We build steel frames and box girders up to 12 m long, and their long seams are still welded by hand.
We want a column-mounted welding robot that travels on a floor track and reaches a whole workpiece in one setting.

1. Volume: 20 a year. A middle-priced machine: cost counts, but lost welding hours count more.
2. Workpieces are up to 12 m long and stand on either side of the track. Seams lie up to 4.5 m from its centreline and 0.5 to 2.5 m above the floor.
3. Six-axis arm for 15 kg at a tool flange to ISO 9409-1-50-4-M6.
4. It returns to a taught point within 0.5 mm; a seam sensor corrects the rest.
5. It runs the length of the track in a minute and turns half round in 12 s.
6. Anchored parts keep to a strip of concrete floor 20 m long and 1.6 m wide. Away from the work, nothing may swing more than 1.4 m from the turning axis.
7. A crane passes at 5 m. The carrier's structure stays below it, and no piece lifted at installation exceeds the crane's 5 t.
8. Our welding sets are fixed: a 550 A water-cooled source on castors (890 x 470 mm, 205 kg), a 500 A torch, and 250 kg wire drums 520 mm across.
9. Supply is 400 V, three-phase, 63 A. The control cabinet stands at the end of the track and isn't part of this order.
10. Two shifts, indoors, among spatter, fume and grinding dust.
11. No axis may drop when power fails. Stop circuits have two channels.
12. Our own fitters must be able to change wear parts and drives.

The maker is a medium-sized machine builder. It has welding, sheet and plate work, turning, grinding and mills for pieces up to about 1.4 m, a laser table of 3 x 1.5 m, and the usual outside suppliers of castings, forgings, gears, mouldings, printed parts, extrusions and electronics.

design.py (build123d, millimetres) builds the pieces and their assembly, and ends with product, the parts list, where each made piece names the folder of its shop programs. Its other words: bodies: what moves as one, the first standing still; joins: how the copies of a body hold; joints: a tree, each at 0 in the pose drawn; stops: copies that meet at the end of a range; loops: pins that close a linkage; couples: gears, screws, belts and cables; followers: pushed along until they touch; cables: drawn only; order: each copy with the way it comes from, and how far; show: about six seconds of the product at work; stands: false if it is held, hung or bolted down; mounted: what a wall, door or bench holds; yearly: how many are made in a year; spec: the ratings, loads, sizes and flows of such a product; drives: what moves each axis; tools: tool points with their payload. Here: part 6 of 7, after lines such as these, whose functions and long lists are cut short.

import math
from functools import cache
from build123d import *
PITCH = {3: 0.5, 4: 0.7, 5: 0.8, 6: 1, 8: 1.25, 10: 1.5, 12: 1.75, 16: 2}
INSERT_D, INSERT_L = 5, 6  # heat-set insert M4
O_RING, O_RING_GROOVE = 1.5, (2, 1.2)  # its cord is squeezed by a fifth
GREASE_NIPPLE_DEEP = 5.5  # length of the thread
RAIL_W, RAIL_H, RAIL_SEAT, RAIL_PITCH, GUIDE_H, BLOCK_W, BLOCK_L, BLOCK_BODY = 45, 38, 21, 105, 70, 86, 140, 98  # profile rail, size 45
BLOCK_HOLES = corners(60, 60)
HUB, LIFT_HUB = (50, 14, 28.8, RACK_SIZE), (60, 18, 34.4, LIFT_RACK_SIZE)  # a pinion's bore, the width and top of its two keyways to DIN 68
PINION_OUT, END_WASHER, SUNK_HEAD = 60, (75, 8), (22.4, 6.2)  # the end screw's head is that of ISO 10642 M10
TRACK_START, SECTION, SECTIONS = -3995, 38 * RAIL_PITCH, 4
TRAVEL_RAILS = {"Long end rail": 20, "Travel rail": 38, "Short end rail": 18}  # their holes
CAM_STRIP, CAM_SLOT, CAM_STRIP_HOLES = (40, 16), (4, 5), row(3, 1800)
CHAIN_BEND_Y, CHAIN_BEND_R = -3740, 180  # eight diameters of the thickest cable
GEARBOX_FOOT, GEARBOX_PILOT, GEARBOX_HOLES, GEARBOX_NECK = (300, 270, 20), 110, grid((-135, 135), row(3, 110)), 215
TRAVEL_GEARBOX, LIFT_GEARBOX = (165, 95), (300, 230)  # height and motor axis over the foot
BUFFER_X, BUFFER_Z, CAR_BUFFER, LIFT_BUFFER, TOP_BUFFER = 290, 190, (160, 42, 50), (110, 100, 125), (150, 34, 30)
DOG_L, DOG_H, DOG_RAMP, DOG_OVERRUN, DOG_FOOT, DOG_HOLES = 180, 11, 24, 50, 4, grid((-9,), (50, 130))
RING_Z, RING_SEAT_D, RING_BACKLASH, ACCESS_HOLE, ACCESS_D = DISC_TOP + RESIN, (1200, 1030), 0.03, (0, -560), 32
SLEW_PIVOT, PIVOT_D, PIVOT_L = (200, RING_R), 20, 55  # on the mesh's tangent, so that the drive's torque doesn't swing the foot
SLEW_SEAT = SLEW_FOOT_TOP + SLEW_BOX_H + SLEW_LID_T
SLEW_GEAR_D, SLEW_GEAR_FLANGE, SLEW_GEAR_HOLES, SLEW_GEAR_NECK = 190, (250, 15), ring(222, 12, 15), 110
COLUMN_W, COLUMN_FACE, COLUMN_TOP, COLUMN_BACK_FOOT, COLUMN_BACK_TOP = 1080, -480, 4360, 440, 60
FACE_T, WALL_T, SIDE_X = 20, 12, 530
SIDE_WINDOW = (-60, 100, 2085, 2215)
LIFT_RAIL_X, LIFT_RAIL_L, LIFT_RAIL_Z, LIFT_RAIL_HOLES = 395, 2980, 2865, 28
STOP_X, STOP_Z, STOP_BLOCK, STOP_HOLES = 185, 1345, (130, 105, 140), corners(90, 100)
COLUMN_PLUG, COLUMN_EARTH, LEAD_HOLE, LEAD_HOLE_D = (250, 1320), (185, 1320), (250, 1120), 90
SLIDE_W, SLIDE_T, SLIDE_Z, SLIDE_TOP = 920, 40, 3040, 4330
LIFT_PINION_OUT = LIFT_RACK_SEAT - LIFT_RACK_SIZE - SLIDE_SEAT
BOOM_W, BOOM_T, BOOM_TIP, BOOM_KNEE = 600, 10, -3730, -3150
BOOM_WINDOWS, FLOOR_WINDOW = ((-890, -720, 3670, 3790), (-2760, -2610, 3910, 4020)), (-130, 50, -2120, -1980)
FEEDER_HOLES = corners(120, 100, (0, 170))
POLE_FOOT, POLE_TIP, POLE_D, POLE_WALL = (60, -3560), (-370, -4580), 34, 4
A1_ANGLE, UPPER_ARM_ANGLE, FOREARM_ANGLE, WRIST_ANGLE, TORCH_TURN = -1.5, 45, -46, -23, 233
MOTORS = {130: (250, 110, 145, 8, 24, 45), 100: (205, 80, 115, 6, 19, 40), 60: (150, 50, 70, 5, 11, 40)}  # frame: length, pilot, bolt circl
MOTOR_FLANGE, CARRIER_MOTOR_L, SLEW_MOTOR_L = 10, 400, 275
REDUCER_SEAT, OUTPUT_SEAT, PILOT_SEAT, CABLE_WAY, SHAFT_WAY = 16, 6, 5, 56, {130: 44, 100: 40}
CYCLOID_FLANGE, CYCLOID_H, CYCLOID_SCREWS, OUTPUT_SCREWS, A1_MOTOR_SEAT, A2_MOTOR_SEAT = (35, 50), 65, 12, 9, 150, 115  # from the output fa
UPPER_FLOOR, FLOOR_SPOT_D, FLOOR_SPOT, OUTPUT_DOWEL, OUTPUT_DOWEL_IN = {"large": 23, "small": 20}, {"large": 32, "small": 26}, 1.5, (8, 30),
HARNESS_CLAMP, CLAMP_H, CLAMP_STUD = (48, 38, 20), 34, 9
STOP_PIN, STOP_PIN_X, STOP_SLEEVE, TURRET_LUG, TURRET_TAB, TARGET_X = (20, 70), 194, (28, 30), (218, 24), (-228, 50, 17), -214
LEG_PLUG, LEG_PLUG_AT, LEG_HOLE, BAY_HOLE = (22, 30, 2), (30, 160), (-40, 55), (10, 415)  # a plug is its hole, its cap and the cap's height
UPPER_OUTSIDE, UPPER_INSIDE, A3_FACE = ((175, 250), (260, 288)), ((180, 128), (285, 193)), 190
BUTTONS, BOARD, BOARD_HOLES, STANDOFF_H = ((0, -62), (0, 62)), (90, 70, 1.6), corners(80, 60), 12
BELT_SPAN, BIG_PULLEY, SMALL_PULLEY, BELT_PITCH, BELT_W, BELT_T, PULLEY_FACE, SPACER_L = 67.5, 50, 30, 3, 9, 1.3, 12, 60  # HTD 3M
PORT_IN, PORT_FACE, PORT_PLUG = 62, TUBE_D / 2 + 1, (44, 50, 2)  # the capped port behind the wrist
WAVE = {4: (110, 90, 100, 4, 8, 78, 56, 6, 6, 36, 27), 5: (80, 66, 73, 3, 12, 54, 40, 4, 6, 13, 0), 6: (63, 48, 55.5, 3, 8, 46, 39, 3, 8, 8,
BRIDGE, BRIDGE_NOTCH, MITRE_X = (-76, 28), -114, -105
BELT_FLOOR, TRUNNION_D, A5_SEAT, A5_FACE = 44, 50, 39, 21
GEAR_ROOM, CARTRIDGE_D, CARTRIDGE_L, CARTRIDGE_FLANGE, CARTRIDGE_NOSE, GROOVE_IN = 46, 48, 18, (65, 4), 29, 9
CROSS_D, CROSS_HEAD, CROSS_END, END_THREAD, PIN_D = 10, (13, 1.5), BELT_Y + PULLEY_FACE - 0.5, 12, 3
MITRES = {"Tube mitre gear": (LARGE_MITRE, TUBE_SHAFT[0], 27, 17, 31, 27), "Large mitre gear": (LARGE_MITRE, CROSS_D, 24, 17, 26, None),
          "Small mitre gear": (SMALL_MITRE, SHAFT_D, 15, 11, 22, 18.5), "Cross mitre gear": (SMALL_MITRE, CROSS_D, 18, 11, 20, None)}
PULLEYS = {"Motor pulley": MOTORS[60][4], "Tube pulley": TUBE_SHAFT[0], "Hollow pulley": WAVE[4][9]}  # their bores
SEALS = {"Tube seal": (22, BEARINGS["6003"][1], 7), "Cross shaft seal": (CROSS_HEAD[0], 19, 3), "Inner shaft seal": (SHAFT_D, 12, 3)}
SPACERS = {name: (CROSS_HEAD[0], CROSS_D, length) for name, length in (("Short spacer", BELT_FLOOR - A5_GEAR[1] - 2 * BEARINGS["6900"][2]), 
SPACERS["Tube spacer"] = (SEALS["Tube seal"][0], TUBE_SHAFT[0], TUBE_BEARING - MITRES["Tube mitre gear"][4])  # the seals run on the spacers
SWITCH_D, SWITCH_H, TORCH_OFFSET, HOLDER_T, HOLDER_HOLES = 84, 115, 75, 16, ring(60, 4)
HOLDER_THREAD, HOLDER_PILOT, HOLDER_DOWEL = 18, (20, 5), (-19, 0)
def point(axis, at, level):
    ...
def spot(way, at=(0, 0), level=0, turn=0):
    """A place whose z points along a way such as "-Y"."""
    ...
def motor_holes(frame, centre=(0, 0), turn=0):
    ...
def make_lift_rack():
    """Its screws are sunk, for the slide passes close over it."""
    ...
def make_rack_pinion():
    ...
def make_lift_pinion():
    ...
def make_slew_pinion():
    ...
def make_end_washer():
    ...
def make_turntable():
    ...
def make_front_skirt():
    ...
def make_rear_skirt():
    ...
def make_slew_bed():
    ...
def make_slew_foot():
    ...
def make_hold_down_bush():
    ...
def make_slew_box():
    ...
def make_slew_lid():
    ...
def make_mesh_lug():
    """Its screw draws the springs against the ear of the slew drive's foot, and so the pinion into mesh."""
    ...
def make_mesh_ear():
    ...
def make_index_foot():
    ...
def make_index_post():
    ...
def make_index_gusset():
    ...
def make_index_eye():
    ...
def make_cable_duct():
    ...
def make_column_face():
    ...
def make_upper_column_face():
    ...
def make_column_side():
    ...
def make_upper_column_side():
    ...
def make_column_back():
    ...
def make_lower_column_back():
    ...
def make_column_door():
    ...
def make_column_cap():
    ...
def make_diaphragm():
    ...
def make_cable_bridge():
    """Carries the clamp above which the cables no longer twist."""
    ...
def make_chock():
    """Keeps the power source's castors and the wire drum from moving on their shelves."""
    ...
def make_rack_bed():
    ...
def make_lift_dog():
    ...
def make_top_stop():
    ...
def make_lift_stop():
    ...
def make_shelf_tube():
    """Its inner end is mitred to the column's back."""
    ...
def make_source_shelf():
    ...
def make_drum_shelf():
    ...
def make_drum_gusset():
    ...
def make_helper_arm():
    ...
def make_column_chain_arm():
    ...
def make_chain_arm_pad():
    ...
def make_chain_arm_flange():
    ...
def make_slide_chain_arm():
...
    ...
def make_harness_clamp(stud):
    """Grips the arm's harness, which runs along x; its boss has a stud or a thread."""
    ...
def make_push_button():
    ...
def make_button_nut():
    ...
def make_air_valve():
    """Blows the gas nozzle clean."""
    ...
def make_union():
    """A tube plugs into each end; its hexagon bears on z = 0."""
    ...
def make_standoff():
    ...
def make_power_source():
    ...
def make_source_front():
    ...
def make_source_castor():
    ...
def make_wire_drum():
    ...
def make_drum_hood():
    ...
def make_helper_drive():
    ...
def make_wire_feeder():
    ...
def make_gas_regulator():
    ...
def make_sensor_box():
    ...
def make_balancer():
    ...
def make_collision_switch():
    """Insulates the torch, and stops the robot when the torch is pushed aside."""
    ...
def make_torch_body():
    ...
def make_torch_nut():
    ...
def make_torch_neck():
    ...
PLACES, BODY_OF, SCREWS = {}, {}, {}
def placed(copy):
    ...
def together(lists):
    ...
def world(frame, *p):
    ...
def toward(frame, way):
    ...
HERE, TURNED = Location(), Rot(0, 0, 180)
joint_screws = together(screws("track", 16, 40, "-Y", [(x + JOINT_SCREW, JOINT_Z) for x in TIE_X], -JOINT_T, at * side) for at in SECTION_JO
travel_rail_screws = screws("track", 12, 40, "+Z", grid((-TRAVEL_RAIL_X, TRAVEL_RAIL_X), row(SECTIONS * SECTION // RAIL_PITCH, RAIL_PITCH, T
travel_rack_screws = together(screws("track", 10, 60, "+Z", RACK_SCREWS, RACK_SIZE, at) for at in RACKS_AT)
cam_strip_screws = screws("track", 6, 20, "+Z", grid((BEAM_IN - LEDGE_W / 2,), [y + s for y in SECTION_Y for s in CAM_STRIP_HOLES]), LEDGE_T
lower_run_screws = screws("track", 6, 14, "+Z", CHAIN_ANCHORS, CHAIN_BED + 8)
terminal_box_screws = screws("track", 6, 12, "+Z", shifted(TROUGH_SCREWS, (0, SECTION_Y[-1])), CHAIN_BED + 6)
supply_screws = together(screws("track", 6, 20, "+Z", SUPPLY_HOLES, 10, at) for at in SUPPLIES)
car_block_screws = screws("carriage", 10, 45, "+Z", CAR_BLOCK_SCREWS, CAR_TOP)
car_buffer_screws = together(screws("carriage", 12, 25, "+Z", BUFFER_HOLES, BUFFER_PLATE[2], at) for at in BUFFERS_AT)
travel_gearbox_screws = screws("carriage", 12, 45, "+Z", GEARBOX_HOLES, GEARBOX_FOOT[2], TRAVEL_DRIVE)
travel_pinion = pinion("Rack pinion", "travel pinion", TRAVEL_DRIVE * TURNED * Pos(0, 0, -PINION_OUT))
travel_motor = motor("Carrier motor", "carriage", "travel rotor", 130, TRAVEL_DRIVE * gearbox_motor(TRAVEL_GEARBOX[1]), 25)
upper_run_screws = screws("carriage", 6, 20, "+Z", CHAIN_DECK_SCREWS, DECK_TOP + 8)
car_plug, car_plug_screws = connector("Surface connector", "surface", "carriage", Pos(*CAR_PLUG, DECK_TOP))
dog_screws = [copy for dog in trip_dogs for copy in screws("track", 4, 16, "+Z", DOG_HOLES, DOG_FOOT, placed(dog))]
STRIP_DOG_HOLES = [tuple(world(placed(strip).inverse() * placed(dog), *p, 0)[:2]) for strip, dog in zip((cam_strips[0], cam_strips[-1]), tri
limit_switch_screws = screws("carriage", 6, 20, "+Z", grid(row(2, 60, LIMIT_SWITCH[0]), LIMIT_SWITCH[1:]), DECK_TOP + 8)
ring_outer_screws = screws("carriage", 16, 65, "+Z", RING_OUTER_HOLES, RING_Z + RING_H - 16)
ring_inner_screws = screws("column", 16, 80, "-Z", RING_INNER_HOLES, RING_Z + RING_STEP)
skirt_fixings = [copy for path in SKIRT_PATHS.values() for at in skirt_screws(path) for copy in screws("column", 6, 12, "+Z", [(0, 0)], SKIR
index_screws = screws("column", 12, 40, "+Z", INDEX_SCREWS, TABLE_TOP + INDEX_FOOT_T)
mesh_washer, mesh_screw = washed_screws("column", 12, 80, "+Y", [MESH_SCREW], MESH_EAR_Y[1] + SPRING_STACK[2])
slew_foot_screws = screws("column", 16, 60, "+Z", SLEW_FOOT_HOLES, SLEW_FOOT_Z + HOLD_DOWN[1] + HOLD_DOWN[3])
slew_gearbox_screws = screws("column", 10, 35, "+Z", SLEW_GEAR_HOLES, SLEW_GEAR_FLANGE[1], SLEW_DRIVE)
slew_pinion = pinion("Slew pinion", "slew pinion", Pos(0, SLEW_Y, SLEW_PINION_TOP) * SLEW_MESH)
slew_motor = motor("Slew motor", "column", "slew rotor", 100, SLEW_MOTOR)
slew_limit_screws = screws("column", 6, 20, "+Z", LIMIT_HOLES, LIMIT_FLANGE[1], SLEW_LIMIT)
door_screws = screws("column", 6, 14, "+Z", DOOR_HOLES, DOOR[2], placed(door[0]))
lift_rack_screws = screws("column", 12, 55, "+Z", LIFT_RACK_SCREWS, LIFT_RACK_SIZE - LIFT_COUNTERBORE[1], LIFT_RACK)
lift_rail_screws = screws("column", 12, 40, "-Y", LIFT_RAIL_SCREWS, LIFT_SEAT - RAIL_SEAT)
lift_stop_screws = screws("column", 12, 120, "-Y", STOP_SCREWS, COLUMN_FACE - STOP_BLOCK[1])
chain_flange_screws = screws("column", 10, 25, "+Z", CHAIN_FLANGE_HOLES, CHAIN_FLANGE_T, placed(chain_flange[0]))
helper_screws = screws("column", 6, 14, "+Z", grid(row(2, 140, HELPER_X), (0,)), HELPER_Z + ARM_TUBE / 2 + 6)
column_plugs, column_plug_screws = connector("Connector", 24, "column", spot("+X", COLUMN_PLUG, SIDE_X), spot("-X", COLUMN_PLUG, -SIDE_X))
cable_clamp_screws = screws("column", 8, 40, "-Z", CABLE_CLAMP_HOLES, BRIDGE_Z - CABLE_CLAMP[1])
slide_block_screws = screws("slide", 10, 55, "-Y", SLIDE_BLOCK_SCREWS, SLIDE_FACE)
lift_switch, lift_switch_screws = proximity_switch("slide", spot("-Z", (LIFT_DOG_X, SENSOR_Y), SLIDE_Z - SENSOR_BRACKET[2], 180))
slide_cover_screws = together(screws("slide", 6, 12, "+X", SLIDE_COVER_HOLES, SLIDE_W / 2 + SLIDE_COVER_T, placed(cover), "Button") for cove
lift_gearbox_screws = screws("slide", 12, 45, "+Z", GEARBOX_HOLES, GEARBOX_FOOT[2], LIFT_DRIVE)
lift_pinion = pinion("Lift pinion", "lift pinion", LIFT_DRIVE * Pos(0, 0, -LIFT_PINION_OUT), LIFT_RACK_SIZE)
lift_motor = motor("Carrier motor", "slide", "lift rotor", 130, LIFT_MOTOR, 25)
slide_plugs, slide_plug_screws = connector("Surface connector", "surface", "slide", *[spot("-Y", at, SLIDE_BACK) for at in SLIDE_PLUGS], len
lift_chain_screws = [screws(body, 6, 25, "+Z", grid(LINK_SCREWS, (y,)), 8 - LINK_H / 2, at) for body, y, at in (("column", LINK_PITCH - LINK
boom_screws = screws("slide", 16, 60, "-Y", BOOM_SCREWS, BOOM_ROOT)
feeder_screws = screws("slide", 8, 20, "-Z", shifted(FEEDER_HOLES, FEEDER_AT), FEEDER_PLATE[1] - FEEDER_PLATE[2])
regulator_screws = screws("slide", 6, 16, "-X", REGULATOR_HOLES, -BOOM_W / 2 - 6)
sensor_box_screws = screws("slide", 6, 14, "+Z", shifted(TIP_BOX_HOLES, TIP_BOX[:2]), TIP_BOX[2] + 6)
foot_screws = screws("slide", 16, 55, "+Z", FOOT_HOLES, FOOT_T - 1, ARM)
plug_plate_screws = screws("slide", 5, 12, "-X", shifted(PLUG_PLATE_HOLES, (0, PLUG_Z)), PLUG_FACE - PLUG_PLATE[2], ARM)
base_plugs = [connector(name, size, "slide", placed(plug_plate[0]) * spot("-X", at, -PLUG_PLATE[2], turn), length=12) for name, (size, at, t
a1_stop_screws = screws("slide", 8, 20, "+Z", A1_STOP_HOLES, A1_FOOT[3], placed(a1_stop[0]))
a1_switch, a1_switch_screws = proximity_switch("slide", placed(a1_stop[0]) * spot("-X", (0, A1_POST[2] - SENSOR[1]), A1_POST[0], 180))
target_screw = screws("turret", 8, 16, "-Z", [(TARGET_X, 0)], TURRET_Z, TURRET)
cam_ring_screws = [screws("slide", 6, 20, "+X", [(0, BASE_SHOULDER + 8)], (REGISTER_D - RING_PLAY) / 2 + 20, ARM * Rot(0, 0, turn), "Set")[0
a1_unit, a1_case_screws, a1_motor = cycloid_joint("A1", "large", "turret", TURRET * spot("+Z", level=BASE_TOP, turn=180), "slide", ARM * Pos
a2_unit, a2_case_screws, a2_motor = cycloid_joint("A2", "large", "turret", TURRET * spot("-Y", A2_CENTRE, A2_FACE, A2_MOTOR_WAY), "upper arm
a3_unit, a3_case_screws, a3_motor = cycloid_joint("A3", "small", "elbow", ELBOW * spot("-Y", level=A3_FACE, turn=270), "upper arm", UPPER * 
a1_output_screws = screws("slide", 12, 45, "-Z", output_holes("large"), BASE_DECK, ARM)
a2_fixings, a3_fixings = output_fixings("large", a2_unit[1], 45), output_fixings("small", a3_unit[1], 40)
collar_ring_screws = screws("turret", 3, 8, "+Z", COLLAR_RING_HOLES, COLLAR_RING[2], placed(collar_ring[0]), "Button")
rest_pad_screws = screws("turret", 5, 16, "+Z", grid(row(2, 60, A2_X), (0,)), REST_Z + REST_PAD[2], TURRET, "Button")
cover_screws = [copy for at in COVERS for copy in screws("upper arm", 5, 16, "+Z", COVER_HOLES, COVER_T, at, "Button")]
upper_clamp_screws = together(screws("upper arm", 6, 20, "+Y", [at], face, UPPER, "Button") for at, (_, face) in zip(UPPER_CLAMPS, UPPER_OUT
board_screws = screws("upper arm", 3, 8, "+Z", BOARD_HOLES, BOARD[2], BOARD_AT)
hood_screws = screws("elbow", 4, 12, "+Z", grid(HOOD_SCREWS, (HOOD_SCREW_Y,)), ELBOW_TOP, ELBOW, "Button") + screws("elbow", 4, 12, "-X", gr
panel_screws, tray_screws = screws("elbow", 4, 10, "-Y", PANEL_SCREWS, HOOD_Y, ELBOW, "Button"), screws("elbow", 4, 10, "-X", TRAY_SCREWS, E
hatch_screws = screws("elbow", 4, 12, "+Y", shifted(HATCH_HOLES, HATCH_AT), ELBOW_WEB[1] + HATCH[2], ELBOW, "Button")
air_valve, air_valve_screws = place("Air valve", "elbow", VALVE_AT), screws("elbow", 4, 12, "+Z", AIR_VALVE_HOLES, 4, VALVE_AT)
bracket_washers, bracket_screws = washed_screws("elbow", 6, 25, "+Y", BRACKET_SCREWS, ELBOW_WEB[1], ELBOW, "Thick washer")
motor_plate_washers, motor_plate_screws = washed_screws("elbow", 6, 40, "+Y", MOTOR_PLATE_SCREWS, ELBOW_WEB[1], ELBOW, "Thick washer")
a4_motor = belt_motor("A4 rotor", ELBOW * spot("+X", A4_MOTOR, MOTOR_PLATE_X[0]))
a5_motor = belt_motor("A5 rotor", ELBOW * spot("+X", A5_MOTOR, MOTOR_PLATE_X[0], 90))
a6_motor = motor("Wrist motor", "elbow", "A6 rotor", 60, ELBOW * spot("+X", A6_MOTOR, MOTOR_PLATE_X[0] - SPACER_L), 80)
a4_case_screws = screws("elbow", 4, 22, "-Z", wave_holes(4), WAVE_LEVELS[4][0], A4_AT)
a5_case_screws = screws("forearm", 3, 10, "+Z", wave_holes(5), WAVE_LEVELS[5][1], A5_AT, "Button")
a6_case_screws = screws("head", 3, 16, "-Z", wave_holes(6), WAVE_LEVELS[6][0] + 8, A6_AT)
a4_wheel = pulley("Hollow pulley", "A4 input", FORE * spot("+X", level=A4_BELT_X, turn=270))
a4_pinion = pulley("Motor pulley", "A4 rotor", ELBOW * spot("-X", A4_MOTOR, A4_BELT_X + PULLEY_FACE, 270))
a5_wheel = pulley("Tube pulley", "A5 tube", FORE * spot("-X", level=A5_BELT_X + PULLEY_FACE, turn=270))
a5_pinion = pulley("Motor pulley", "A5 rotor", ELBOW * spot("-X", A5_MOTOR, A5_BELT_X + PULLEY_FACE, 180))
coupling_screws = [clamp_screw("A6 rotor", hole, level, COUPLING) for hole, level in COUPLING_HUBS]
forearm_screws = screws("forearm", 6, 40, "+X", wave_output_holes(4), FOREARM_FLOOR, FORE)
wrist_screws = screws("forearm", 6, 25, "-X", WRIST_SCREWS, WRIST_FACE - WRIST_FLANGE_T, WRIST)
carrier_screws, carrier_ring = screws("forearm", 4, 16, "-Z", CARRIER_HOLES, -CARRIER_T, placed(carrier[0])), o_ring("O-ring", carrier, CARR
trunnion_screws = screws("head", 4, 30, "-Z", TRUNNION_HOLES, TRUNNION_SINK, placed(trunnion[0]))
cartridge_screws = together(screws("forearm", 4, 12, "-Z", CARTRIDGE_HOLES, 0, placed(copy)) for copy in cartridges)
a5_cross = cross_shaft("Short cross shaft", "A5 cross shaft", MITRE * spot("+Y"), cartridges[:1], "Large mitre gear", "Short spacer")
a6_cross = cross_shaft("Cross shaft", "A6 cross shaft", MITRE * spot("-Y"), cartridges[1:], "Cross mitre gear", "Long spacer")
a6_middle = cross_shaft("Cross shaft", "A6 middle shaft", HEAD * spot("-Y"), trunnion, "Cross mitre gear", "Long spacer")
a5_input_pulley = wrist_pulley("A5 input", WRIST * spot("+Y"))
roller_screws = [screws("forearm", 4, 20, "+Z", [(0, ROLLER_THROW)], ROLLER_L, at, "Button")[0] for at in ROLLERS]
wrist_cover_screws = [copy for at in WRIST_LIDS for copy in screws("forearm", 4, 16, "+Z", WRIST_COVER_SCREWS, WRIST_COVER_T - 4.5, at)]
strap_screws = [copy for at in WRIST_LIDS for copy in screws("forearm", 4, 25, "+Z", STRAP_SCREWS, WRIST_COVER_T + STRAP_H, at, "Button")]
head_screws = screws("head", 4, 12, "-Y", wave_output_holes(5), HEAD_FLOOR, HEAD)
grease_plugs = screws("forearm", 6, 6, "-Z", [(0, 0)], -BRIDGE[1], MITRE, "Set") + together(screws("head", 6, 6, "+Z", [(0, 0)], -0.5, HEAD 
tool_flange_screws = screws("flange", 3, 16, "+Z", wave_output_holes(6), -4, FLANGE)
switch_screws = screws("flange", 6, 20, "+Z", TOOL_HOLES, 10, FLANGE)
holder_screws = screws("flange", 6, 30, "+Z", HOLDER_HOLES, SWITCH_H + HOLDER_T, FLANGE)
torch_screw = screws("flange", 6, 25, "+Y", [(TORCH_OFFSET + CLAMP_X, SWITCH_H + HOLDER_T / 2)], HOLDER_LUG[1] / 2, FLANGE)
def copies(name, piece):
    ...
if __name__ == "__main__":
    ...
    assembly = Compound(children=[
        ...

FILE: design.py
        *copies("Travel gearbox input", make_input_sleeve(130, GEARBOX_NECK - 90.2, 20, 40, 19.8)),  # Travel gearbox input
        *copies("Rack pinion", make_rack_pinion()),  # Rack pinion
        *copies("End washer", make_end_washer()),  # End washer
        *copies("Countersunk screw M10x30", make_countersunk_screw(10, 30)),  # Countersunk screw M10x30
        *copies("Carrier motor", make_motor(130, CARRIER_MOTOR_L)),  # Carrier motor
        *copies("Carrier motor rotor", make_rotor(130, CARRIER_MOTOR_L)),  # Carrier motor rotor
        *copies("Cap screw M8x25", make_cap_screw(8, 25)),  # Cap screw M8x25
        *copies("Upper chain run", make_upper_chain_run()),  # Upper chain run
        *copies("Surface connector", make_connector("surface")),  # Surface connector
        *copies("Cap screw M5x16", make_cap_screw(5, 16)),  # Cap screw M5x16
        *copies("Limit switch", make_limit_switch()),  # Limit switch
        *copies("Switch plunger", make_switch_plunger()),  # Switch plunger
        *copies("Trip dog", make_trip_dog()),  # Trip dog
        *copies("Cap screw M4x16", make_cap_screw(4, 16)),  # Cap screw M4x16
        *copies("Slewing ring outer", make_ring_outer()),  # Slewing ring outer
        *copies("Slewing ring inner", make_ring_inner()),  # Slewing ring inner
        *copies("Cap screw M16x65", make_cap_screw(16, 65)),  # Cap screw M16x65
        *copies("Cap screw M16x80", make_cap_screw(16, 80)),  # Cap screw M16x80
        *copies("Cap screw M16x60", make_cap_screw(16, 60)),  # Cap screw M16x60
        *copies("Turntable", make_turntable()),  # Turntable
        *copies("Index foot", make_index_foot()),  # Index foot
        *copies("Index post", make_index_post()),  # Index post
        *copies("Index eye", make_index_eye()),  # Index eye
        *copies("Slew bed", make_slew_bed()),  # Slew bed
        *copies("Slew foot", make_slew_foot()),  # Slew foot
        *copies("Mesh lug", make_mesh_lug()),  # Mesh lug
        *copies("Mesh ear", make_mesh_ear()),  # Mesh ear
        *copies("Access plug", make_plug(ACCESS_D, ACCESS_D + 6)),  # Access plug
        *copies("Front skirt", make_front_skirt()),  # Front skirt
        *copies("Rear skirt", make_rear_skirt()),  # Rear skirt
        *copies("Button screw M6x12", make_button_screw(6, 12)),  # Button screw M6x12
        *copies("Index gusset", make_index_gusset()),  # Index gusset
        *copies("Spring stack", make_spring_stack()),  # Spring stack
        *copies("Washer M12", make_washer("Washer M12")),  # Washer M12
        *copies("Cap screw M12x80", make_cap_screw(12, 80)),  # Cap screw M12x80
        *copies("Cable duct", make_cable_duct()),  # Cable duct
        *copies("Slew box", make_slew_box()),  # Slew box
        *copies("Slew lid", make_slew_lid()),  # Slew lid
        *copies("Pivot pin", make_dowel(PIVOT_D, PIVOT_L)),  # Pivot pin
        *copies("Hold-down bush", make_hold_down_bush()),  # Hold-down bush
        *copies("Slew gearbox", make_slew_gear_case()),  # Slew gearbox
        *copies("Slew gearbox output", make_slew_gear_output()),  # Slew gearbox output
        *copies("Slew gearbox input", make_input_sleeve(100, SLEW_GEAR_NECK - 0.2, 16, 40, 11.8)),  # Slew gearbox input
        *copies("Cap screw M10x35", make_cap_screw(10, 35)),  # Cap screw M10x35
        *copies("Slew pinion", make_slew_pinion()),  # Slew pinion
        *copies("Slew motor", make_motor(100, SLEW_MOTOR_L)),  # Slew motor
        *copies("Slew motor rotor", make_rotor(100, SLEW_MOTOR_L)),  # Slew motor rotor
        *copies("Slew limit switch", make_slew_limit_switch()),  # Slew limit switch
        *copies("Slew limit pinion", make_slew_limit_pinion()),  # Slew limit pinion
        *copies("Column face", make_column_face()),  # Column face
        *copies("Upper column face", make_upper_column_face()),  # Upper column face
        *copies("Column cap", make_column_cap()),  # Column cap
        *copies("Top stop", make_top_stop()),  # Top stop
        *copies("Drum shelf", make_drum_shelf()),  # Drum shelf
        *copies("Column side", make_column_side()),  # Column side
        *copies("Upper column side", make_upper_column_side()),  # Upper column side
        *copies("Lower column back", make_lower_column_back()),  # Lower column back
        *copies("Column back", make_column_back()),  # Column back
        *copies("Column door", make_column_door()),  # Column door
        *copies("Diaphragm", make_diaphragm()),  # Diaphragm
        *copies("Rack bed", make_rack_bed()),  # Rack bed
        *copies("Lift rack", make_lift_rack()),  # Lift rack
        *copies("Cap screw M12x55", make_cap_screw(12, 55)),  # Cap screw M12x55
        *copies("Lift rail", make_rail(LIFT_RAIL_L, LIFT_RAIL_HOLES)),  # Lift rail
        *copies("Lift dog", make_lift_dog()),  # Lift dog
        *copies("Top buffer", make_buffer(*TOP_BUFFER)),  # Top buffer
        *copies("Lift stop", make_lift_stop()),  # Lift stop
        *copies("Cap screw M12x120", make_cap_screw(12, 120)),  # Cap screw M12x120
        *copies("Lift buffer", make_buffer(*LIFT_BUFFER)),  # Lift buffer
        *copies("Shelf tube", make_shelf_tube()),  # Shelf tube
        *copies("Source shelf", make_source_shelf()),  # Source shelf
        *copies("Drum gusset", make_drum_gusset()),  # Drum gusset
        *copies("Helper arm", make_helper_arm()),  # Helper arm
        *copies("Column chain arm", make_column_chain_arm()),  # Column chain arm
        *copies("Column chain cheek", make_column_chain_cheek()),  # Column chain cheek
        *copies("Chain arm pad", make_chain_arm_pad()),  # Chain arm pad
        *copies("Chain arm flange", make_chain_arm_flange()),  # Chain arm flange
        *copies("Cap screw M10x25", make_cap_screw(10, 25)),  # Cap screw M10x25
        *copies("Source castor", make_source_castor()),  # Source castor
        *copies("Power source", make_power_source()),  # Power source
        *copies("Source front", make_source_front()),  # Source front
        *copies("Wire drum", make_wire_drum()),  # Wire drum
        *copies("Drum hood", make_drum_hood()),  # Drum hood
        *copies("Chock", make_chock()),  # Chock
        *copies("Helper drive", make_helper_drive()),  # Helper drive
        *copies("Connector", make_connector(24)),  # Connector
        *copies("Column grommet", make_window_grommet(SIDE_WINDOW, WALL_T)),  # Column grommet
        *copies("Round grommet", make_round_grommet(LEAD_HOLE_D, WALL_T)),  # Round grommet
        *copies("Cable bridge", make_cable_bridge()),  # Cable bridge
        *copies("Cable clamp", make_cable_clamp()),  # Cable clamp
        *copies("Cap screw M8x40", make_cap_screw(8, 40)),  # Cap screw M8x40
        *copies("Slide plate", make_slide_plate()),  # Slide plate
        *copies("Cap screw M10x55", make_cap_screw(10, 55)),  # Cap screw M10x55
        *copies("Slide foot", make_slide_foot()),  # Slide foot
        *copies("Plug bracket", make_plug_bracket()),  # Plug bracket
        *copies("Switch bracket", make_switch_bracket()),  # Switch bracket
        *copies("Proximity switch", make_proximity_switch()),  # Proximity switch
        *copies("Cap screw M3x20", make_cap_screw(3, 20)),  # Cap screw M3x20
        *copies("Slide cover", make_slide_cover()),  # Slide cover
        *copies("Slide chain arm", make_slide_chain_arm()),  # Slide chain arm
        *copies("Slide chain cheek", make_slide_chain_cheek()),  # Slide chain cheek
        *copies("Conduit rod", make_conduit_rod()),  # Conduit rod
        *copies("Conduit hanger", make_conduit_hanger()),  # Conduit hanger
        *copies("Lift gearbox", make_gearbox_case(*LIFT_GEARBOX, LIFT_HUB)),  # Lift gearbox
        *copies("Lift gearbox output", make_gearbox_output(*LIFT_GEARBOX, LIFT_HUB, LIFT_PINION_OUT)),  # Lift gearbox output
        *copies("Lift gearbox input", make_input_sleeve(130, GEARBOX_NECK - 90.2, 20, 40, 19.8)),  # Lift gearbox input
        *copies("Cap screw M12x45", make_cap_screw(12, 45)),  # Cap screw M12x45
        *copies("Lift pinion", make_lift_pinion()),  # Lift pinion
        *copies("Cap screw M5x14", make_cap_screw(5, 14)),  # Cap screw M5x14
        *copies("Chain start link", make_chain_link(-1)),  # Chain start link
        *copies("Chain link", make_chain_link()),  # Chain link
        *copies("Chain end link", make_chain_link(1)),  # Chain end link
        *copies("Chain pin", make_chain_pin()),  # Chain pin
        *copies("Cap screw M6x25", make_cap_screw(6, 25)),  # Cap screw M6x25
        *copies("Boom flange", make_boom_flange()),  # Boom flange
        *copies("Left boom side", make_left_boom_side()),  # Left boom side
        *copies("Right boom side", make_right_boom_side()),  # Right boom side
        *copies("Arm pad", make_arm_pad()),  # Arm pad
        *copies("Boom cap", make_boom_cap()),  # Boom cap
        *copies("Feeder plate", make_feeder_plate()),  # Feeder plate
        *copies("Boom tip side", make_boom_tip_side()),  # Boom tip side
        *copies("Boom bottom", make_boom_bottom()),  # Boom bottom
        *copies("Boom top", make_boom_top()),  # Boom top
        *copies("Boom tip top", make_boom_tip_top()),  # Boom tip top
        *copies("Boom rib", make_boom_rib()),  # Boom rib
        *copies("Feeder gusset", make_feeder_gusset()),  # Feeder gusset
        *copies("Tip shelf", make_tip_shelf()),  # Tip shelf
        *copies("Hose hook", make_hose_hook()),  # Hose hook
        *copies("Pole post", make_pole_post()),  # Pole post
        *copies("Pole", make_pole()),  # Pole
        *copies("Root grommet", make_window_grommet(BOOM_WINDOWS[0], BOOM_T)),  # Root grommet
        *copies("Tip grommet", make_window_grommet(BOOM_WINDOWS[1], BOOM_T)),  # Tip grommet
        *copies("Floor grommet", make_window_grommet(FLOOR_WINDOW, BOOM_T)),  # Floor grommet
        *copies("Wire feeder", make_wire_feeder()),  # Wire feeder
        *copies("Cap screw M8x20", make_cap_screw(8, 20)),  # Cap screw M8x20
        *copies("Gas regulator", make_gas_regulator()),  # Gas regulator
        *copies("Cap screw M6x16", make_cap_screw(6, 16)),  # Cap screw M6x16
        *copies("Sensor box", make_sensor_box()),  # Sensor box
        *copies("Pole plug", make_plug(POLE_D - 2 * POLE_WALL, POLE_D)),  # Pole plug
        *copies("Pole collar", make_pole_collar()),  # Pole collar
        *copies("Balancer", make_balancer()),  # Balancer
        *copies("Lock nut", make_lock_nut()),  # Lock nut
        *copies("Arm base", make_arm_base()),  # Arm base
        *copies("Turret", make_turret()),  # Turret
        *copies("Upper arm", make_upper_arm()),  # Upper arm
        *copies("Elbow housing", make_elbow_housing()),  # Elbow housing
        *copies("Cap screw M16x55", make_cap_screw(16, 55)),  # Cap screw M16x55
        *copies("Plug plate", make_plug_plate()),  # Plug plate
        *copies("Cap screw M5x12", make_cap_screw(5, 12)),  # Cap screw M5x12
        *copies("Arm power connector", make_connector(32)),  # Arm power connector
        *copies("Arm connector", make_connector(10)),  # Arm connector
        *copies("Cap screw M4x12", make_cap_screw(4, 12)),  # Cap screw M4x12
        *copies("Arm signal connector", make_connector(6)),  # Arm signal connector
        *copies("A1 stop", make_a1_stop()),  # A1 stop
        *copies("Stop pin", make_dowel(*STOP_PIN)),  # Stop pin
        *copies("Stop sleeve", make_ring(STOP_SLEEVE[0], STOP_PIN[0] - 0.6, STOP_SLEEVE[1])),  # Stop sleeve
        *copies("Cap screw M8x16", make_cap_screw(8, 16)),  # Cap screw M8x16
        *copies("Cam ring", make_cam_ring()),  # Cam ring
        *copies("Set screw M6x20", make_set_screw(6, 20)),  # Set screw M6x20
        *copies("Large reducer", make_cycloid_case("large")),  # Large reducer
        *copies("Large reducer output", make_cycloid_output("large")),  # Large reducer output
        *copies("A1 reducer input", make_cycloid_input("large", 130, A1_MOTOR_SEAT)),  # A1 reducer input
        *copies("Shoulder motor", make_motor(130, MOTORS[130][0])),  # Shoulder motor
        *copies("Shoulder motor rotor", make_rotor(130, MOTORS[130][0])),  # Shoulder motor rotor
        *copies("A2 reducer input", make_cycloid_input("large", 130, A2_MOTOR_SEAT)),  # A2 reducer input
        *copies("Small reducer", make_cycloid_case("small")),  # Small reducer
        *copies("Small reducer output", make_cycloid_output("small")),  # Small reducer output
        *copies("A3 reducer input", make_cycloid_input("small", 100, A3_FACE - A3_MOTOR_Y)),  # A3 reducer input
        *copies("Cap screw M8x30", make_cap_screw(8, 30)),  # Cap screw M8x30
        *copies("Elbow motor", make_motor(100, MOTORS[100][0])),  # Elbow motor
        *copies("Elbow motor rotor", make_rotor(100, MOTORS[100][0])),  # Elbow motor rotor
        *copies("Output dowel", make_dowel(*OUTPUT_DOWEL)),  # Output dowel
        *copies("Thick washer M12", make_washer("Thick washer M12")),  # Thick washer M12
        *copies("Thick washer M10", make_washer("Thick washer M10")),  # Thick washer M10
        *copies("A1 centre tube", make_centre_tube("A1")),  # A1 centre tube
        *copies("A2 centre tube", make_centre_tube("A2")),  # A2 centre tube
        *copies("A3 centre tube", make_centre_tube("A3")),  # A3 centre tube
        *copies("Harness clamp", make_harness_clamp(stud=True)),  # Harness clamp
        *copies("Tapped harness clamp", make_harness_clamp(stud=False)),  # Tapped harness clamp
        *copies("V-ring", make_v_ring()),  # V-ring
        *copies("Turret grommet", make_round_grommet(CABLE_WAY, 24)),  # Turret grommet
        *copies("Rest pad", make_rest_pad()),  # Rest pad
        *copies("Button screw M5x16", make_button_screw(5, 16)),  # Button screw M5x16
        *copies("Shoulder cover", make_shoulder_cover()),  # Shoulder cover
        *copies("Elbow cover", make_elbow_cover()),  # Elbow cover
        *copies("Button screw M6x20", make_button_screw(6, 20)),  # Button screw M6x20
        *copies("Brake button", make_push_button()),  # Brake button
        *copies("Button nut", make_button_nut()),  # Button nut
        *copies("Standoff", make_standoff()),  # Standoff
        *copies("Brake board", make_brake_board()),  # Brake board
        *copies("Cap screw M3x8", make_cap_screw(3, 8)),  # Cap screw M3x8
        *copies("Collar ring", make_collar_ring()),  # Collar ring
        *copies("Button screw M3x8", make_button_screw(3, 8)),  # Button screw M3x8
        *copies("Leg plug", make_plug(*LEG_PLUG)),  # Leg plug
        *copies("Hood", make_hood()),  # Hood
        *copies("Hood tray", make_hood_tray()),  # Hood tray
        *copies("Hood panel", make_hood_panel()),  # Hood panel
        *copies("Insert", make_insert()),  # Insert
        *copies("Button screw M4x10", make_button_screw(4, 10)),  # Button screw M4x10
        *copies("Union", make_union()),  # Union
        *copies("Thick washer M6", make_washer("Thick washer M6")),  # Thick washer M6
        *copies("Button screw M4x12", make_button_screw(4, 12)),  # Button screw M4x12
        *copies("Hatch", make_hatch()),  # Hatch
        *copies("Air valve", make_air_valve()),  # Air valve
        *copies("Wrist drive bracket", make_wrist_drive_bracket()),  # Wrist drive bracket
        *copies("Motor plate", make_motor_plate()),  # Motor plate
        *copies("Small dowel", make_dowel(5, 24)),  # Small dowel
        *copies("Motor spacer", make_motor_spacer()),  # Motor spacer
        *copies("Washer M4", make_washer("Washer M4")),  # Washer M4
        *copies("Cap screw M4x20", make_cap_screw(4, 20)),  # Cap screw M4x20
        *copies("Wrist motor", make_motor(60, MOTORS[60][0])),  # Wrist motor
        *copies("Wrist motor rotor", make_rotor(60, MOTORS[60][0])),  # Wrist motor rotor
        *copies("Cap screw M5x80", make_cap_screw(5, 80)),  # Cap screw M5x80
        *copies("A4 reducer", make_wave_case(4)),  # A4 reducer
        *copies("A4 reducer output", make_wave_output(4)),  # A4 reducer output
        *copies("A4 reducer input", make_wave_input(4)),  # A4 reducer input
        *copies("A5 reducer", make_wave_case(5)),  # A5 reducer
        *copies("A5 reducer output", make_wave_output(5)),  # A5 reducer output
        *copies("A5 reducer input", make_wave_input(5)),  # A5 reducer input
        *copies("A6 reducer", make_wave_case(6)),  # A6 reducer
        *copies("A6 reducer output", make_wave_output(6)),  # A6 reducer output
        *copies("A6 reducer input", make_wave_input(6)),  # A6 reducer input
        *copies("Cap screw M4x22", make_cap_screw(4, 22)),  # Cap screw M4x22
        *copies("Button screw M3x10", make_button_screw(3, 10)),  # Button screw M3x10
        *copies("Cap screw M3x16", make_cap_screw(3, 16)),  # Cap screw M3x16
        *copies("Hollow pulley", make_pulley(PULLEYS["Hollow pulley"])),  # Hollow pulley
        *copies("Motor pulley", make_pulley(PULLEYS["Motor pulley"])),  # Motor pulley
        *copies("Tube pulley", make_pulley(PULLEYS["Tube pulley"])),  # Tube pulley
        *copies("Elbow belt", make_belt(BIG_PULLEY, BELT_SPAN)),  # Elbow belt
        *copies("Coupling", make_coupling()),  # Coupling
        *copies("Forearm", make_forearm()),  # Forearm
        *copies("Port plug", make_plug(*PORT_PLUG)),  # Port plug
        *copies("Wrist body", make_wrist_body()),  # Wrist body
        *copies("Wrist head", make_wrist_head()),  # Wrist head
        *copies("Bearing 6816 inner ring", make_bearing_ring("6816", outer=False)),  # Bearing 6816 inner ring
        *copies("Bearing 6816 outer ring", make_bearing_ring("6816", outer=True)),  # Bearing 6816 outer ring
        *copies("Cap screw M6x40", make_cap_screw(6, 40)),  # Cap screw M6x40
        *copies("Shaft carrier", make_shaft_carrier()),  # Shaft carrier
        *copies("Tube shaft", make_tube_shaft()),  # Tube shaft
        *copies("Inner shaft", make_inner_shaft()),  # Inner shaft
        *copies("Tube bush", make_tube_bush()),  # Tube bush
        *copies("Bearing 6803 inner ring", make_bearing_ring("6803", outer=False)),  # Bearing 6803 inner ring
        *copies("Bearing 6803 outer ring", make_bearing_ring("6803", outer=True)),  # Bearing 6803 outer ring
        *copies("Tube mitre gear", make_mitre_gear("Tube mitre gear")),  # Tube mitre gear
        *copies("Small mitre gear", make_mitre_gear("Small mitre gear")),  # Small mitre gear
        *copies("Trunnion", make_trunnion()),  # Trunnion
        *copies("Cap screw M4x30", make_cap_screw(4, 30)),  # Cap screw M4x30
        *copies("Bearing 6810 inner ring", make_bearing_ring("6810", outer=False)),  # Bearing 6810 inner ring
        *copies("Bearing 6810 outer ring", make_bearing_ring("6810", outer=True)),  # Bearing 6810 outer ring
        *copies("Bearing cartridge", make_bearing_cartridge()),  # Bearing cartridge
        *copies("Cross shaft", make_cross_shaft()),  # Cross shaft
        *copies("Bearing 6900 inner ring", make_bearing_ring("6900", outer=False)),  # Bearing 6900 inner ring
        *copies("Bearing 6900 outer ring", make_bearing_ring("6900", outer=True)),  # Bearing 6900 outer ring

        *copies("Short spacer", make_spacer("Short spacer")),  # Short spacer
        *copies("Pulley spacer", make_spacer("Pulley spacer")),  # Pulley spacer
        *copies("Large mitre gear", make_mitre_gear("Large mitre gear")),  # Large mitre gear
        *copies("Wrist pulley", make_wrist_pulley()),  # Wrist pulley
        *copies("Cross mitre gear", make_mitre_gear("Cross mitre gear")),  # Cross mitre gear
        *copies("Long spacer", make_spacer("Long spacer")),  # Long spacer
        *copies("Long cartridge", make_long_cartridge()),  # Long cartridge
        *copies("Short cross shaft", make_short_cross_shaft()),  # Short cross shaft
        *copies("Key", make_key()),  # Key
        *copies("Thick washer M4", make_washer("Thick washer M4")),  # Thick washer M4
        *copies("Cross pin", make_dowel(PIN_D, 14)),  # Cross pin
        *copies("Tube pin", make_dowel(PIN_D, 8)),  # Tube pin
        *copies("Bearing 6003 inner ring", make_bearing_ring("6003", outer=False)),  # Bearing 6003 inner ring
        *copies("Bearing 6003 outer ring", make_bearing_ring("6003", outer=True)),  # Bearing 6003 outer ring
        *copies("Tube spacer", make_spacer("Tube spacer")),  # Tube spacer
        *copies("Shaft circlip", make_external_circlip_ring()),  # Shaft circlip
        *copies("Bore circlip", make_internal_circlip_ring()),  # Bore circlip
        *copies("Tube seal", make_shaft_seal("Tube seal")),  # Tube seal
        *copies("Cross shaft seal", make_shaft_seal("Cross shaft seal")),  # Cross shaft seal
        *copies("Inner shaft seal", make_shaft_seal("Inner shaft seal")),  # Inner shaft seal
        *copies("O-ring", make_o_ring(CARTRIDGE_D)),  # O-ring
        *copies("Trunnion O-ring", make_o_ring(TRUNNION_D)),  # Trunnion O-ring
        *copies("Grease nipple", make_grease_nipple_nipple()),  # Grease nipple
        *copies("Set screw M6x6", make_set_screw(6, 6)),  # Set screw M6x6
        *copies("Wrist belt", make_belt(SMALL_PULLEY, -MITRE_X)),  # Wrist belt
        *copies("Tension hub", make_tension_hub()),  # Tension hub
        *copies("Tension roller", make_tension_roller()),  # Tension roller
        *copies("Button screw M4x20", make_button_screw(4, 20)),  # Button screw M4x20
        *copies("Wrist cover", make_wrist_cover()),  # Wrist cover
        *copies("Button screw M4x25", make_button_screw(4, 25)),  # Button screw M4x25
        *copies("Tool flange", make_tool_flange()),  # Tool flange
        *copies("Tool dowel", make_dowel(6, 12)),  # Tool dowel
        *copies("Collision switch", make_collision_switch()),  # Collision switch
        *copies("Torch holder", make_torch_holder()),  # Torch holder
        *copies("Cap screw M6x30", make_cap_screw(6, 30)),  # Cap screw M6x30
        *copies("Torch body", make_torch_body()),  # Torch body
        *copies("Torch nut", make_torch_nut()),  # Torch nut
        *copies("Torch neck", make_torch_neck()),  # Torch neck
    ])


# ================================================================ the product
ORANGE, GREY, DARK = "#e8820c paint", "#8b877a paint", "#45484d paint"
S235, S355, ALLOY, CAST_ALLOY = "mild steel S235", "structural steel S355", "aluminium 6061-T6", "aluminium A356"
MADE = [  # material, finish, pieces
    (S235, GREY, "Sleeper, Cross tie, Track beam, Rail guard, Rail pad, Rack ledge, Cam ledge, Cable trough, Trough nose, Trough foot, Glide bar, Joint tie, Supply plate"), (S355, GREY, "End stop"),
    (S355, ORANGE, "Carriage plate, Rear deck, Front deck, Carriage side, Carriage back, Carriage portal, Disc half, Column face, Upper column face, Column side, Upper column side, Lower column back, Column back, Column cap, Top stop, Diaphragm, "
                   "Slide plate, Boom flange, Left boom side, Right boom side, Boom tip side, Boom top, Boom tip top, Boom bottom, Boom rib, Boom cap"),
    (S235, ORANGE, "Slew bed, Slew foot, Slew box, Slew lid, Mesh lug, Index post, Index gusset, Index eye, Cable duct, Cable bridge, Chock, Rack bed, Lift stop, Shelf tube, Source shelf, Drum shelf, Drum gusset, Helper arm, "
                   "Column chain arm, Slide chain arm, Column chain cheek, Slide chain cheek, Chain arm pad, Chain arm flange, Mesh ear, Index foot, Column door, Lift dog, Slide foot, Plug bracket, Switch bracket"),
    (S355, GREY, "Turntable"), (S355, DARK, "Arm pad, A1 stop"),
    (S235, DARK, "Conduit rod, Feeder plate, Feeder gusset, Tip shelf, Hose hook, Pole post, Pole, Plug plate"),
    ("galvanised steel DX51D", "zinc steel", "Front skirt, Rear skirt"), ("galvanised steel DX51D", DARK, "Slide cover"),
    ("steel C45", "blackened steel", "End washer, Hold-down bush"), ("alloy steel 42CrMo4", "blackened steel", "Rack, Lift rack, Rack pinion, Lift pinion, Slew pinion"),
    ("steel C45", "steel", "Cross shaft, Short cross shaft, Tube shaft, Inner shaft, Bearing cartridge, Long cartridge, Trunnion, Shaft carrier"), ("stainless steel 304", "stainless steel", "Tool flange"),
    ("cast iron", DARK, "Arm base"), (CAST_ALLOY, ORANGE, "Turret, Upper arm, Elbow housing, Forearm"), (ALLOY, ORANGE, "Shoulder cover, Elbow cover"), ("PA12", ORANGE, "Hood, Hood tray, Hood panel"), ("PA12", "white plastic", "A1 centre tube, A2 centre tube, A3 centre tube"),
    (ALLOY, "aluminium", "Cam ring, Wrist drive bracket, Motor plate, Motor spacer, Wrist cover, Torch holder"), ("aluminium 5052-H32", "aluminium", "Hatch, Rest pad"), ("aluminium 5052-H32", ORANGE, "Collar ring"),
    (ALLOY, DARK, "Wrist body, Wrist head"), ("FR4", "green", "Brake board")]
PIECES = {name: {"folder": name.lower().replace(" ", "_").replace("-", "_"), "material": material, "finish": finish} for material, finish, names in MADE for name in names.split(", ")}
# Cap screws are of class 12.9 in the gearboxes' feet and 10.9 elsewhere; all but the earth screws are set with thread locker.
PIECES |= {name: {"bought": standard, "finish": "blackened steel" if name.startswith("Set") else "zinc steel"} for name, standard in SCREWS.items()}


def threads(size, points, a, b, axis="Z", frame=HERE, male=False):
    return [{"male": male, "d": size, "pitch": PITCH[size], "from": world(frame, point(axis, p, a)), "to": world(frame, point(axis, p, b))} for p in points]


def buy(label, material, finish, **grams):
    """The parts of one bought thing: each name with its grams, or with its grams and its threads."""
    for name, entry in grams.items():
        weight, tapped_holes = entry if isinstance(entry, tuple) else (entry, None)
        PIECES[name.replace("_", " ")] = {"bought": label, "material": material, "finish": finish, "grams": weight} | ({"threads": tapped_holes} if tapped_holes else {})


def seat_threads(frame, on):
    return threads(MOTORS[frame][3], motor_holes(frame), 0, 2.5 * MOTORS[frame][3], frame=on)


def stub_thread(top, hub=HUB):
    return threads(10, [(0, 0)], top - hub[3] + 0.5, top - hub[3] + 26)


def clamp_thread(hole, level):
    return threads(4, [clamp_screw_at(hole, level)], -0.75, -11, "X")


BLACK, GEAR_GREY = "#1d1e20 paint", "#3b3d40 paint"
buy("steel-filled epoxy resin for machine seats, 140 MPa", "epoxy resin", "#55585a plastic", Rail_resin=720, Rack_resin=260, Block_resin=35, Gearbox_resin=250, Disc_resin=1500, Table_resin=1300, Slew_resin=750,
    Lift_rail_resin=1060, Lift_rack_resin=310, Boom_resin=1740, Arm_resin=920)
buy("chemical anchor stud M16 with nut and washer", "steel", "blackened steel", Anchor_stud=450)
for name, holes in TRAVEL_RAILS.items():
    buy(f"profile rail 45, {holes * RAIL_PITCH} long, ground to butt", "bearing steel", "ground steel", **{name: round(10.4 * holes * RAIL_PITCH)})
buy("profile rail 45, 2980 long", "bearing steel", "#55585a steel", Lift_rail=31000)
buy("profile rail carriage 45, 77 kN, with wipers", "bearing steel", "ground steel", Guide_block=(2700, threads(10, BLOCK_HOLES, GUIDE_H, GUIDE_H - 18)))
buy(f"cam strip with four slots, {SECTION} long", "aluminium", "aluminium", Cam_strip=(6000, threads(4, STRIP_DOG_HOLES, CAM_STRIP[1] - CAM_SLOT[1], 2)))
buy("plunger limit switch, two channels, 24 V", "aluminium", "#9a9c9e paint", Limit_switch=900, Switch_plunger=12)
buy(f"trip dog {DOG_L} for a 4 mm slot, hardened", "steel", "blackened steel", Trip_dog=85)
buy("inductive safety switch 40 x 26 x 12, two channels, 24 V", "PA6", "#2a2b2d plastic", Proximity_switch=40)
buy("geared cam limit switch 24 V, three cams, with pinion module 6 x 18", "PA6", "#45484d plastic", Slew_limit_switch=900, Slew_limit_pinion=350)
buy("stack of 8 disc springs A 25, 16.4 free", "spring steel", "blackened steel", Spring_stack=35)
buy(f"ribbed plug {ACCESS_D}", "PE", "black plastic", Access_plug=10)
buy(f"ribbed plug {LEG_PLUG[0]}", "PE", "#55585a plastic", Leg_plug=4)
buy(f"ribbed plug {PORT_PLUG[0]}", "PE", "#e8762c plastic", Port_plug=12)
buy(f"split clamp collar {POLE_D}", "steel", "blackened steel", Pole_collar=320)
buy("conduit hanger with sheave and clip 20", "PA6", "#45484d plastic", Conduit_hanger=150)
buy("rubber sleeve 28 x 20 x 30", "rubber NBR", "black rubber", Stop_sleeve=11)
buy("ribbed tube plug 34 x 4", "PE", "black plastic", Pole_plug=8)
buy("rubber buffer 160 x 42 x 50, bonded to its plate", "rubber", "black rubber", Carriage_buffer=350)
buy("rubber buffer 160 x 42 x 50, bonded to its plate", "steel", "zinc steel", Buffer_plate=530)
for name, (w, t, h), grams in (("Lift buffer", LIFT_BUFFER, 1650), ("Top buffer", TOP_BUFFER, 220)):
    buy(f"rubber buffer {w} x {t} x {h}, M12 stud", "rubber", "black rubber", **{name: (grams, threads(12, [(0, 0)], 0, -20, male=True))})
buy(f"closed energy chain 260 x 60, R{CHAIN_BEND_R}", "PA6-GF30", "#8f8b7e plastic", Lower_chain_run=43000, Upper_chain_run=46000)
buy("open energy chain link 420 x 70", "PA6-GF30", "#2a2b2d plastic", Chain_link=900)
buy("energy chain end bracket 420 x 70, inner", "PA6-GF30", "#2a2b2d plastic", Chain_start_link=950)
buy("energy chain end bracket 420 x 70, outer", "PA6-GF30", "#2a2b2d plastic", Chain_end_link=950)
buy("energy chain hinge pin 20", "acetal (POM)", "#2a2b2d plastic", Chain_pin=10)
buy("four-point slewing ring 1040, outer teeth module 6 x 204", "alloy steel", "blackened steel", Slewing_ring_outer=128000, Slewing_ring_inner=112000)
for unit, (_, motor_z), ratio, kilos, hub, out in (("Travel", TRAVEL_GEARBOX, 50, 42, HUB, PINION_OUT), ("Lift", LIFT_GEARBOX, 160, 68, LIFT_HUB, LIFT_PINION_OUT)):
    buy(f"bevel-helical gearbox {ratio} to 1, shaft {hub[0]} with two keys", "cast iron", GEAR_GREY, **{f"{unit}_gearbox": (1000 * kilos, seat_threads(130, gearbox_motor(motor_z))), f"{unit}_gearbox_output": (15000, stub_thread(-out, hub)), f"{unit}_gearbox_input": 500})
buy("low-backlash planetary gearbox 105 to 1, shaft 50 with two keys", "cast iron", GEAR_GREY, Slew_gearbox=(24000, seat_threads(100, spot("-Z", level=SLEW_GEAR_NECK))), Slew_gearbox_output=(14000, stub_thread(SLEW_PINION_TOP - SLEW_SEAT)), Slew_gearbox_input=300)
buy("AC servo motor 400 V 3 kW, 9.5 N m, with 24 V brake and resolver", "steel", BLACK, Carrier_motor=11000, Carrier_motor_rotor=3500)
buy("AC servo motor 400 V 2 kW, 6.4 N m, with 24 V brake and resolver", "steel", BLACK, Slew_motor=6200, Slew_motor_rotor=2000)
buy("AC servo motor 400 V 2.5 kW, 8 N m, with 24 V brake and resolver", "steel", BLACK, Shoulder_motor=9000, Shoulder_motor_rotor=3000)
buy("AC servo motor 400 V 1 kW, 3.2 N m, with 24 V brake and resolver", "steel", BLACK, Elbow_motor=4300, Elbow_motor_rotor=1300)
buy("AC servo motor 400 V 0.4 kW, 1.3 N m, with 24 V brake and resolver", "steel", BLACK, Wrist_motor=1400, Wrist_motor_rotor=400)
buy("hollow cycloidal reducer 120 to 1, 980 N m", "alloy steel", "steel", Large_reducer=7500, Large_reducer_output=(11500, threads(12, output_holes("large"), 0, 26)), A1_reducer_input=330, A2_reducer_input=300)
buy("hollow cycloidal reducer 100 to 1, 300 N m", "alloy steel", "steel", Small_reducer=3600, Small_reducer_output=(5200, threads(10, output_holes("small"), 0, 22)), A3_reducer_input=180)
for axis, label, grams in ((4, "hollow unit 25, 50 to 1, 39 N m", (1100, 600, 350)), (5, "flat unit 20, 50 to 1, 33 N m", (330, 220, 110)), (6, "unit 17, 50 to 1, 16 N m", (290, 160, 80))):
    buy(f"strain wave reducer, {label}, with crossed roller bearing", "alloy steel", "steel", **{f"A{axis}_reducer": grams[0], f"A{axis}_reducer_output": (grams[1], threads(WAVE[axis][7], wave_output_holes(axis), 0, WAVE_LEVELS[axis][3] - 1)), f"A{axis}_reducer_input": grams[2]})
PIECES["A5 reducer input"]["threads"] = threads(4, [(0, 0)], CROSS_END - A5_FACE, CROSS_END - A5_FACE - END_THREAD)
for number, grams in (("6900", 5), ("6003", 20), ("6803", 4), ("6810", 25), ("6816", 75)):
    buy(f"ball bearing {number}, sealed", "bearing steel", "steel", **{f"Bearing_{number}_inner_ring": grams, f"Bearing_{number}_outer_ring": grams})
for name, hole in PULLEYS.items():
    buy(f"flanged toothed wheel {BIG_PULLEY}-3M-09 with slit clamp hub, bore {hole}", "aluminium", "aluminium", **{name: (60, clamp_thread(hole, PULLEY_FACE))})
buy(f"flanged toothed wheel {SMALL_PULLEY}-3M-09, bore {CROSS_D} with keyway", "steel", "blackened steel", Wrist_pulley=48)
for name, ((module, teeth), hole, _, _, end, pin) in MITRES.items():
    buy(f"mitre gear module {module}, {teeth} teeth, hardened, bore {hole} with {'pin hole' if pin else 'keyway'}, hub to {end}", "steel", "steel", **{name: round(18 * module ** 3)})
buy("parallel key DIN6885 A 3 x 3 x 8, steel C45", "steel C45", "steel", Key=0.5)
buy("shaft circlip DIN 471 17 x 1, groove 16.2 x 1.1", "spring steel", "blackened spring steel", Shaft_circlip=0.833)
buy("bore circlip DIN 472 35 x 1.5, groove 37 x 1.6", "spring steel", "blackened spring steel", Bore_circlip=3.282)
for (name, (shaft, outside, width)), grams in zip(SEALS.items(), (9, 1, 0.4)):
    buy(f"rotary shaft seal {shaft} x {outside} x {width}, nbr", "rubber NBR", "black rubber", **{name: grams})
PIECES |= {name: {"bought": f"ORING {seat_d - 2 * O_RING:g}x{O_RING}", "material": "rubber NBR", "finish": "black rubber"} for name, seat_d in (("O-ring", CARTRIDGE_D), ("Trunnion O-ring", TRUNNION_D))}
buy("grease nipple M6, DIN 71412 A, straight", "zinc steel", "zinc steel", Grease_nipple=(3.1, threads(6, [(0, 0)], -GREASE_NIPPLE_DEEP, 0, male=True)))
buy("timing belt HTD 3M, 9 wide, 285 long", "rubber", "black rubber", Elbow_belt=6)
buy("timing belt HTD 3M, 9 wide, 300 long", "rubber", "black rubber", Wrist_belt=6)
buy("bellows coupling 29 x 32 with slit clamp hubs, 5 N m, bores 11 and 8", "aluminium", "aluminium", Coupling=(34, together(clamp_thread(*hub) for hub in COUPLING_HUBS)))
buy("flanged sintered bronze bush 8 x 11 x 12", "bronze", "bronze", Tube_bush=4)
for name, (outside, hole, length) in SPACERS.items():
    buy(f"hardened and ground spacer {hole} x {outside} x {length}", "bearing steel", "steel", **{name: round(0.0062 * (outside ** 2 - hole ** 2) * length, 1)})
buy("V-ring seal 290", "rubber NBR", "black rubber", **{"V-ring": 380})
buy("eccentric tension roller 16 x 12 on needles", "bearing steel", "steel", Tension_hub=11, Tension_roller=8)
DOWELS = {"Dowel": "12x50", "Joint dowel": "12x40", "Pivot pin": "20x55", "Stop pin": "20x70", "Small dowel": "5x24", "Tool dowel": "6x12", "Output dowel": "8x30", "Cross pin": "3x14", "Tube pin": "3x8"}
PIECES |= {name: {"bought": f"ISO2338 {size}"} for name, size in DOWELS.items()} | {"Lock nut": {"bought": "ISO7040 M8"}, "Insert": {"bought": f"INSERT M4x{INSERT_L}"}} | {f"Washer M{size}": {"bought": f"ISO7089 M{size}"} for size in (4, 12)}
for size, grams in ((4, 1.2), (6, 4.6), (10, 13), (12, 27)):
    buy(f"thick washer DIN 7349 M{size}, hardened", "steel", "zinc steel", **{f"Thick washer M{size}": grams})
buy("rubber-lined clamp 38 with M6 stud", "steel", "zinc steel", Harness_clamp=(60, threads(6, [(0, 0)], 0, -CLAMP_STUD, male=True)))
buy("rubber-lined clamp 38 with M6 boss", "steel", "zinc steel", Tapped_harness_clamp=(58, threads(6, [(0, 0)], 0, CLAMP_STUD + 4)))
buy("earth screw M6 with toothed washer and ring lug", "brass", "brass", Earth_screw=(8, threads(6, [(0, 0)], 0, -6, male=True)))
for name, (u0, u1, v0, v1) in zip(("Column", "Root", "Tip", "Floor"), (SIDE_WINDOW, *BOOM_WINDOWS, FLOOR_WINDOW)):
    buy(f"edge grommet for a window {u1 - u0} x {v1 - v0}", "rubber EPDM", "black rubber", **{f"{name}_grommet": 45})
buy(f"open grommet {LEAD_HOLE_D}", "rubber EPDM", "black rubber", Round_grommet=20)
buy(f"open grommet {CABLE_WAY}", "rubber NBR", "black rubber", Turret_grommet=20)
buy("split cable clamp for ten cables, with rubber inserts", "PA6", "black plastic", Cable_clamp=1600)
buy("heavy-duty connector, size 24, bulkhead housing, 4 poles 80 A and 24 poles 10 A", "aluminium", "#b4b6b4 paint", Connector=650)
buy("heavy-duty connector, size 24, surface housing, 64 poles 10 A", "aluminium", "#b4b6b4 paint", Surface_connector=750)
buy("heavy-duty connector, size 32, 64 poles, 500 V 16 A", "aluminium", "#b4b6b4 paint", Arm_power_connector=900)
buy("heavy-duty connector, size 10, 42 poles 10 A, screened", "aluminium", "#b4b6b4 paint", Arm_connector=420)
buy("heavy-duty connector, size 6, 12 poles 10 A and an air contact", "aluminium", "#b4b6b4 paint", Arm_signal_connector=330)
buy("push button 22 mm, 24 V 4 A, makes", "PA6", "black plastic", Brake_button=(35, [{"male": True, "d": 22, "pitch": 1, "from": [0, 0, 0], "to": [0, 0, -16]}]))
buy("mounting nut M22 x 1", "PA6", "black plastic", Button_nut=(3, [{"male": False, "d": 22, "pitch": 1, "from": [0, 0, 0], "to": [0, 0, -6]}]))
buy("blow-out air valve 24 V 4 W", "aluminium", "#8d8f90 paint", Air_valve=220)
buy("push-in bulkhead union M12, for a tube of 6", "brass", "nickel", Union=(22, threads(12, [(0, 0)], 0, -12, male=True)))
buy("terminal box 400 V 63 A, with earth bar and a screened bay for signals", "steel", "#9a9c9e paint", Terminal_box=3000)
buy("insulated work terminal 800 A, four sockets", "PA6-GF30", "#2a2b2d plastic", Work_terminal=2200)
buy("bulkhead with two self-closing couplings for gas and air", "aluminium", "aluminium", Hose_bulkhead=1300)
buy("hexagon standoff M3 x 12, male and female", "brass", "brass", Standoff=(3, threads(3, [(0, 0)], 0, 4, male=True) + threads(3, [(0, 0)], -STANDOFF_H, 8 - STANDOFF_H)))
SOURCE_NAME, TORCH_NAME = "MIG power source 400 V, 550 A, water-cooled, on castors", "MIG robot torch 500 A, water-cooled"
buy(SOURCE_NAME, "steel", "#3f74b8 paint", Power_source=190000)
buy(SOURCE_NAME, "steel", DARK, Source_front=3000)
buy(SOURCE_NAME, "steel", BLACK, Source_castor=3000)
buy("drum of welding wire, 250 kg", "steel", "#b79c5c paint", Wire_drum=258000)
buy("drum hood 520", "PP", "#6f685c plastic", Drum_hood=1500)
buy("wire helper drive 42 V 60 W", "aluminium", "#8d8f90 paint", Helper_drive=3500)
buy("four-roll wire feeder 42 V 100 W", "steel", "#4a4e50 paint", Wire_feeder=(12000, threads(8, FEEDER_HOLES, 0, 16)))
buy("gas and air regulator unit with 24 V valve", "aluminium", DARK, Gas_regulator=4000)
buy("seam sensor's terminal box 24 V", "aluminium", "#9a9c9e paint", Sensor_box=2500)
buy("spring balancer 4 to 6 kg", "aluminium", DARK, Balancer=(1500, threads(8, [(0, 0)], POLE_D - 5, POLE_D + 11, male=True)))
buy("torch collision switch 24 V, insulated", "aluminium", "#77797a paint", Collision_switch=(900, threads(6, HOLDER_HOLES, SWITCH_H, SWITCH_H - HOLDER_THREAD)))
buy(TORCH_NAME, "brass", "black plastic", Torch_body=600)
buy(TORCH_NAME, "PA6", "#b0382c plastic", Torch_nut=150)
buy(TORCH_NAME, "copper", "#5a5148 paint", Torch_neck=450)
for name in ("Elbow belt", "Wrist belt", "Shaft circlip", "Bore circlip"):
    PIECES[name]["flexible"] = True


# ---------------------------------------------------------------- joints and drives
def hinge(name, on, moves, frame, way, limits=None):
    return {"name": name, "type": "hinge", "on": on, "moves": moves, "at": world(frame, 0, 0, 0), "axis": toward(frame, way)} | ({"range": list(limits)} if limits else {})


def spindle(body, on, copy, way="+Z"):
    """A body that turns all round about the axis of one of its copies."""
    return hinge(body, on, body, placed(copy), way)


LIFT = (STOP_Z + STOP_BLOCK[2] / 2 + LIFT_BUFFER[2] - SLIDE_Z, COLUMN_TOP - SLIDE_TOP)
A2_FROM_PLUMB, A3_BEND = 90 - UPPER_ARM_ANGLE, UPPER_ARM_ANGLE - FOREARM_ANGLE
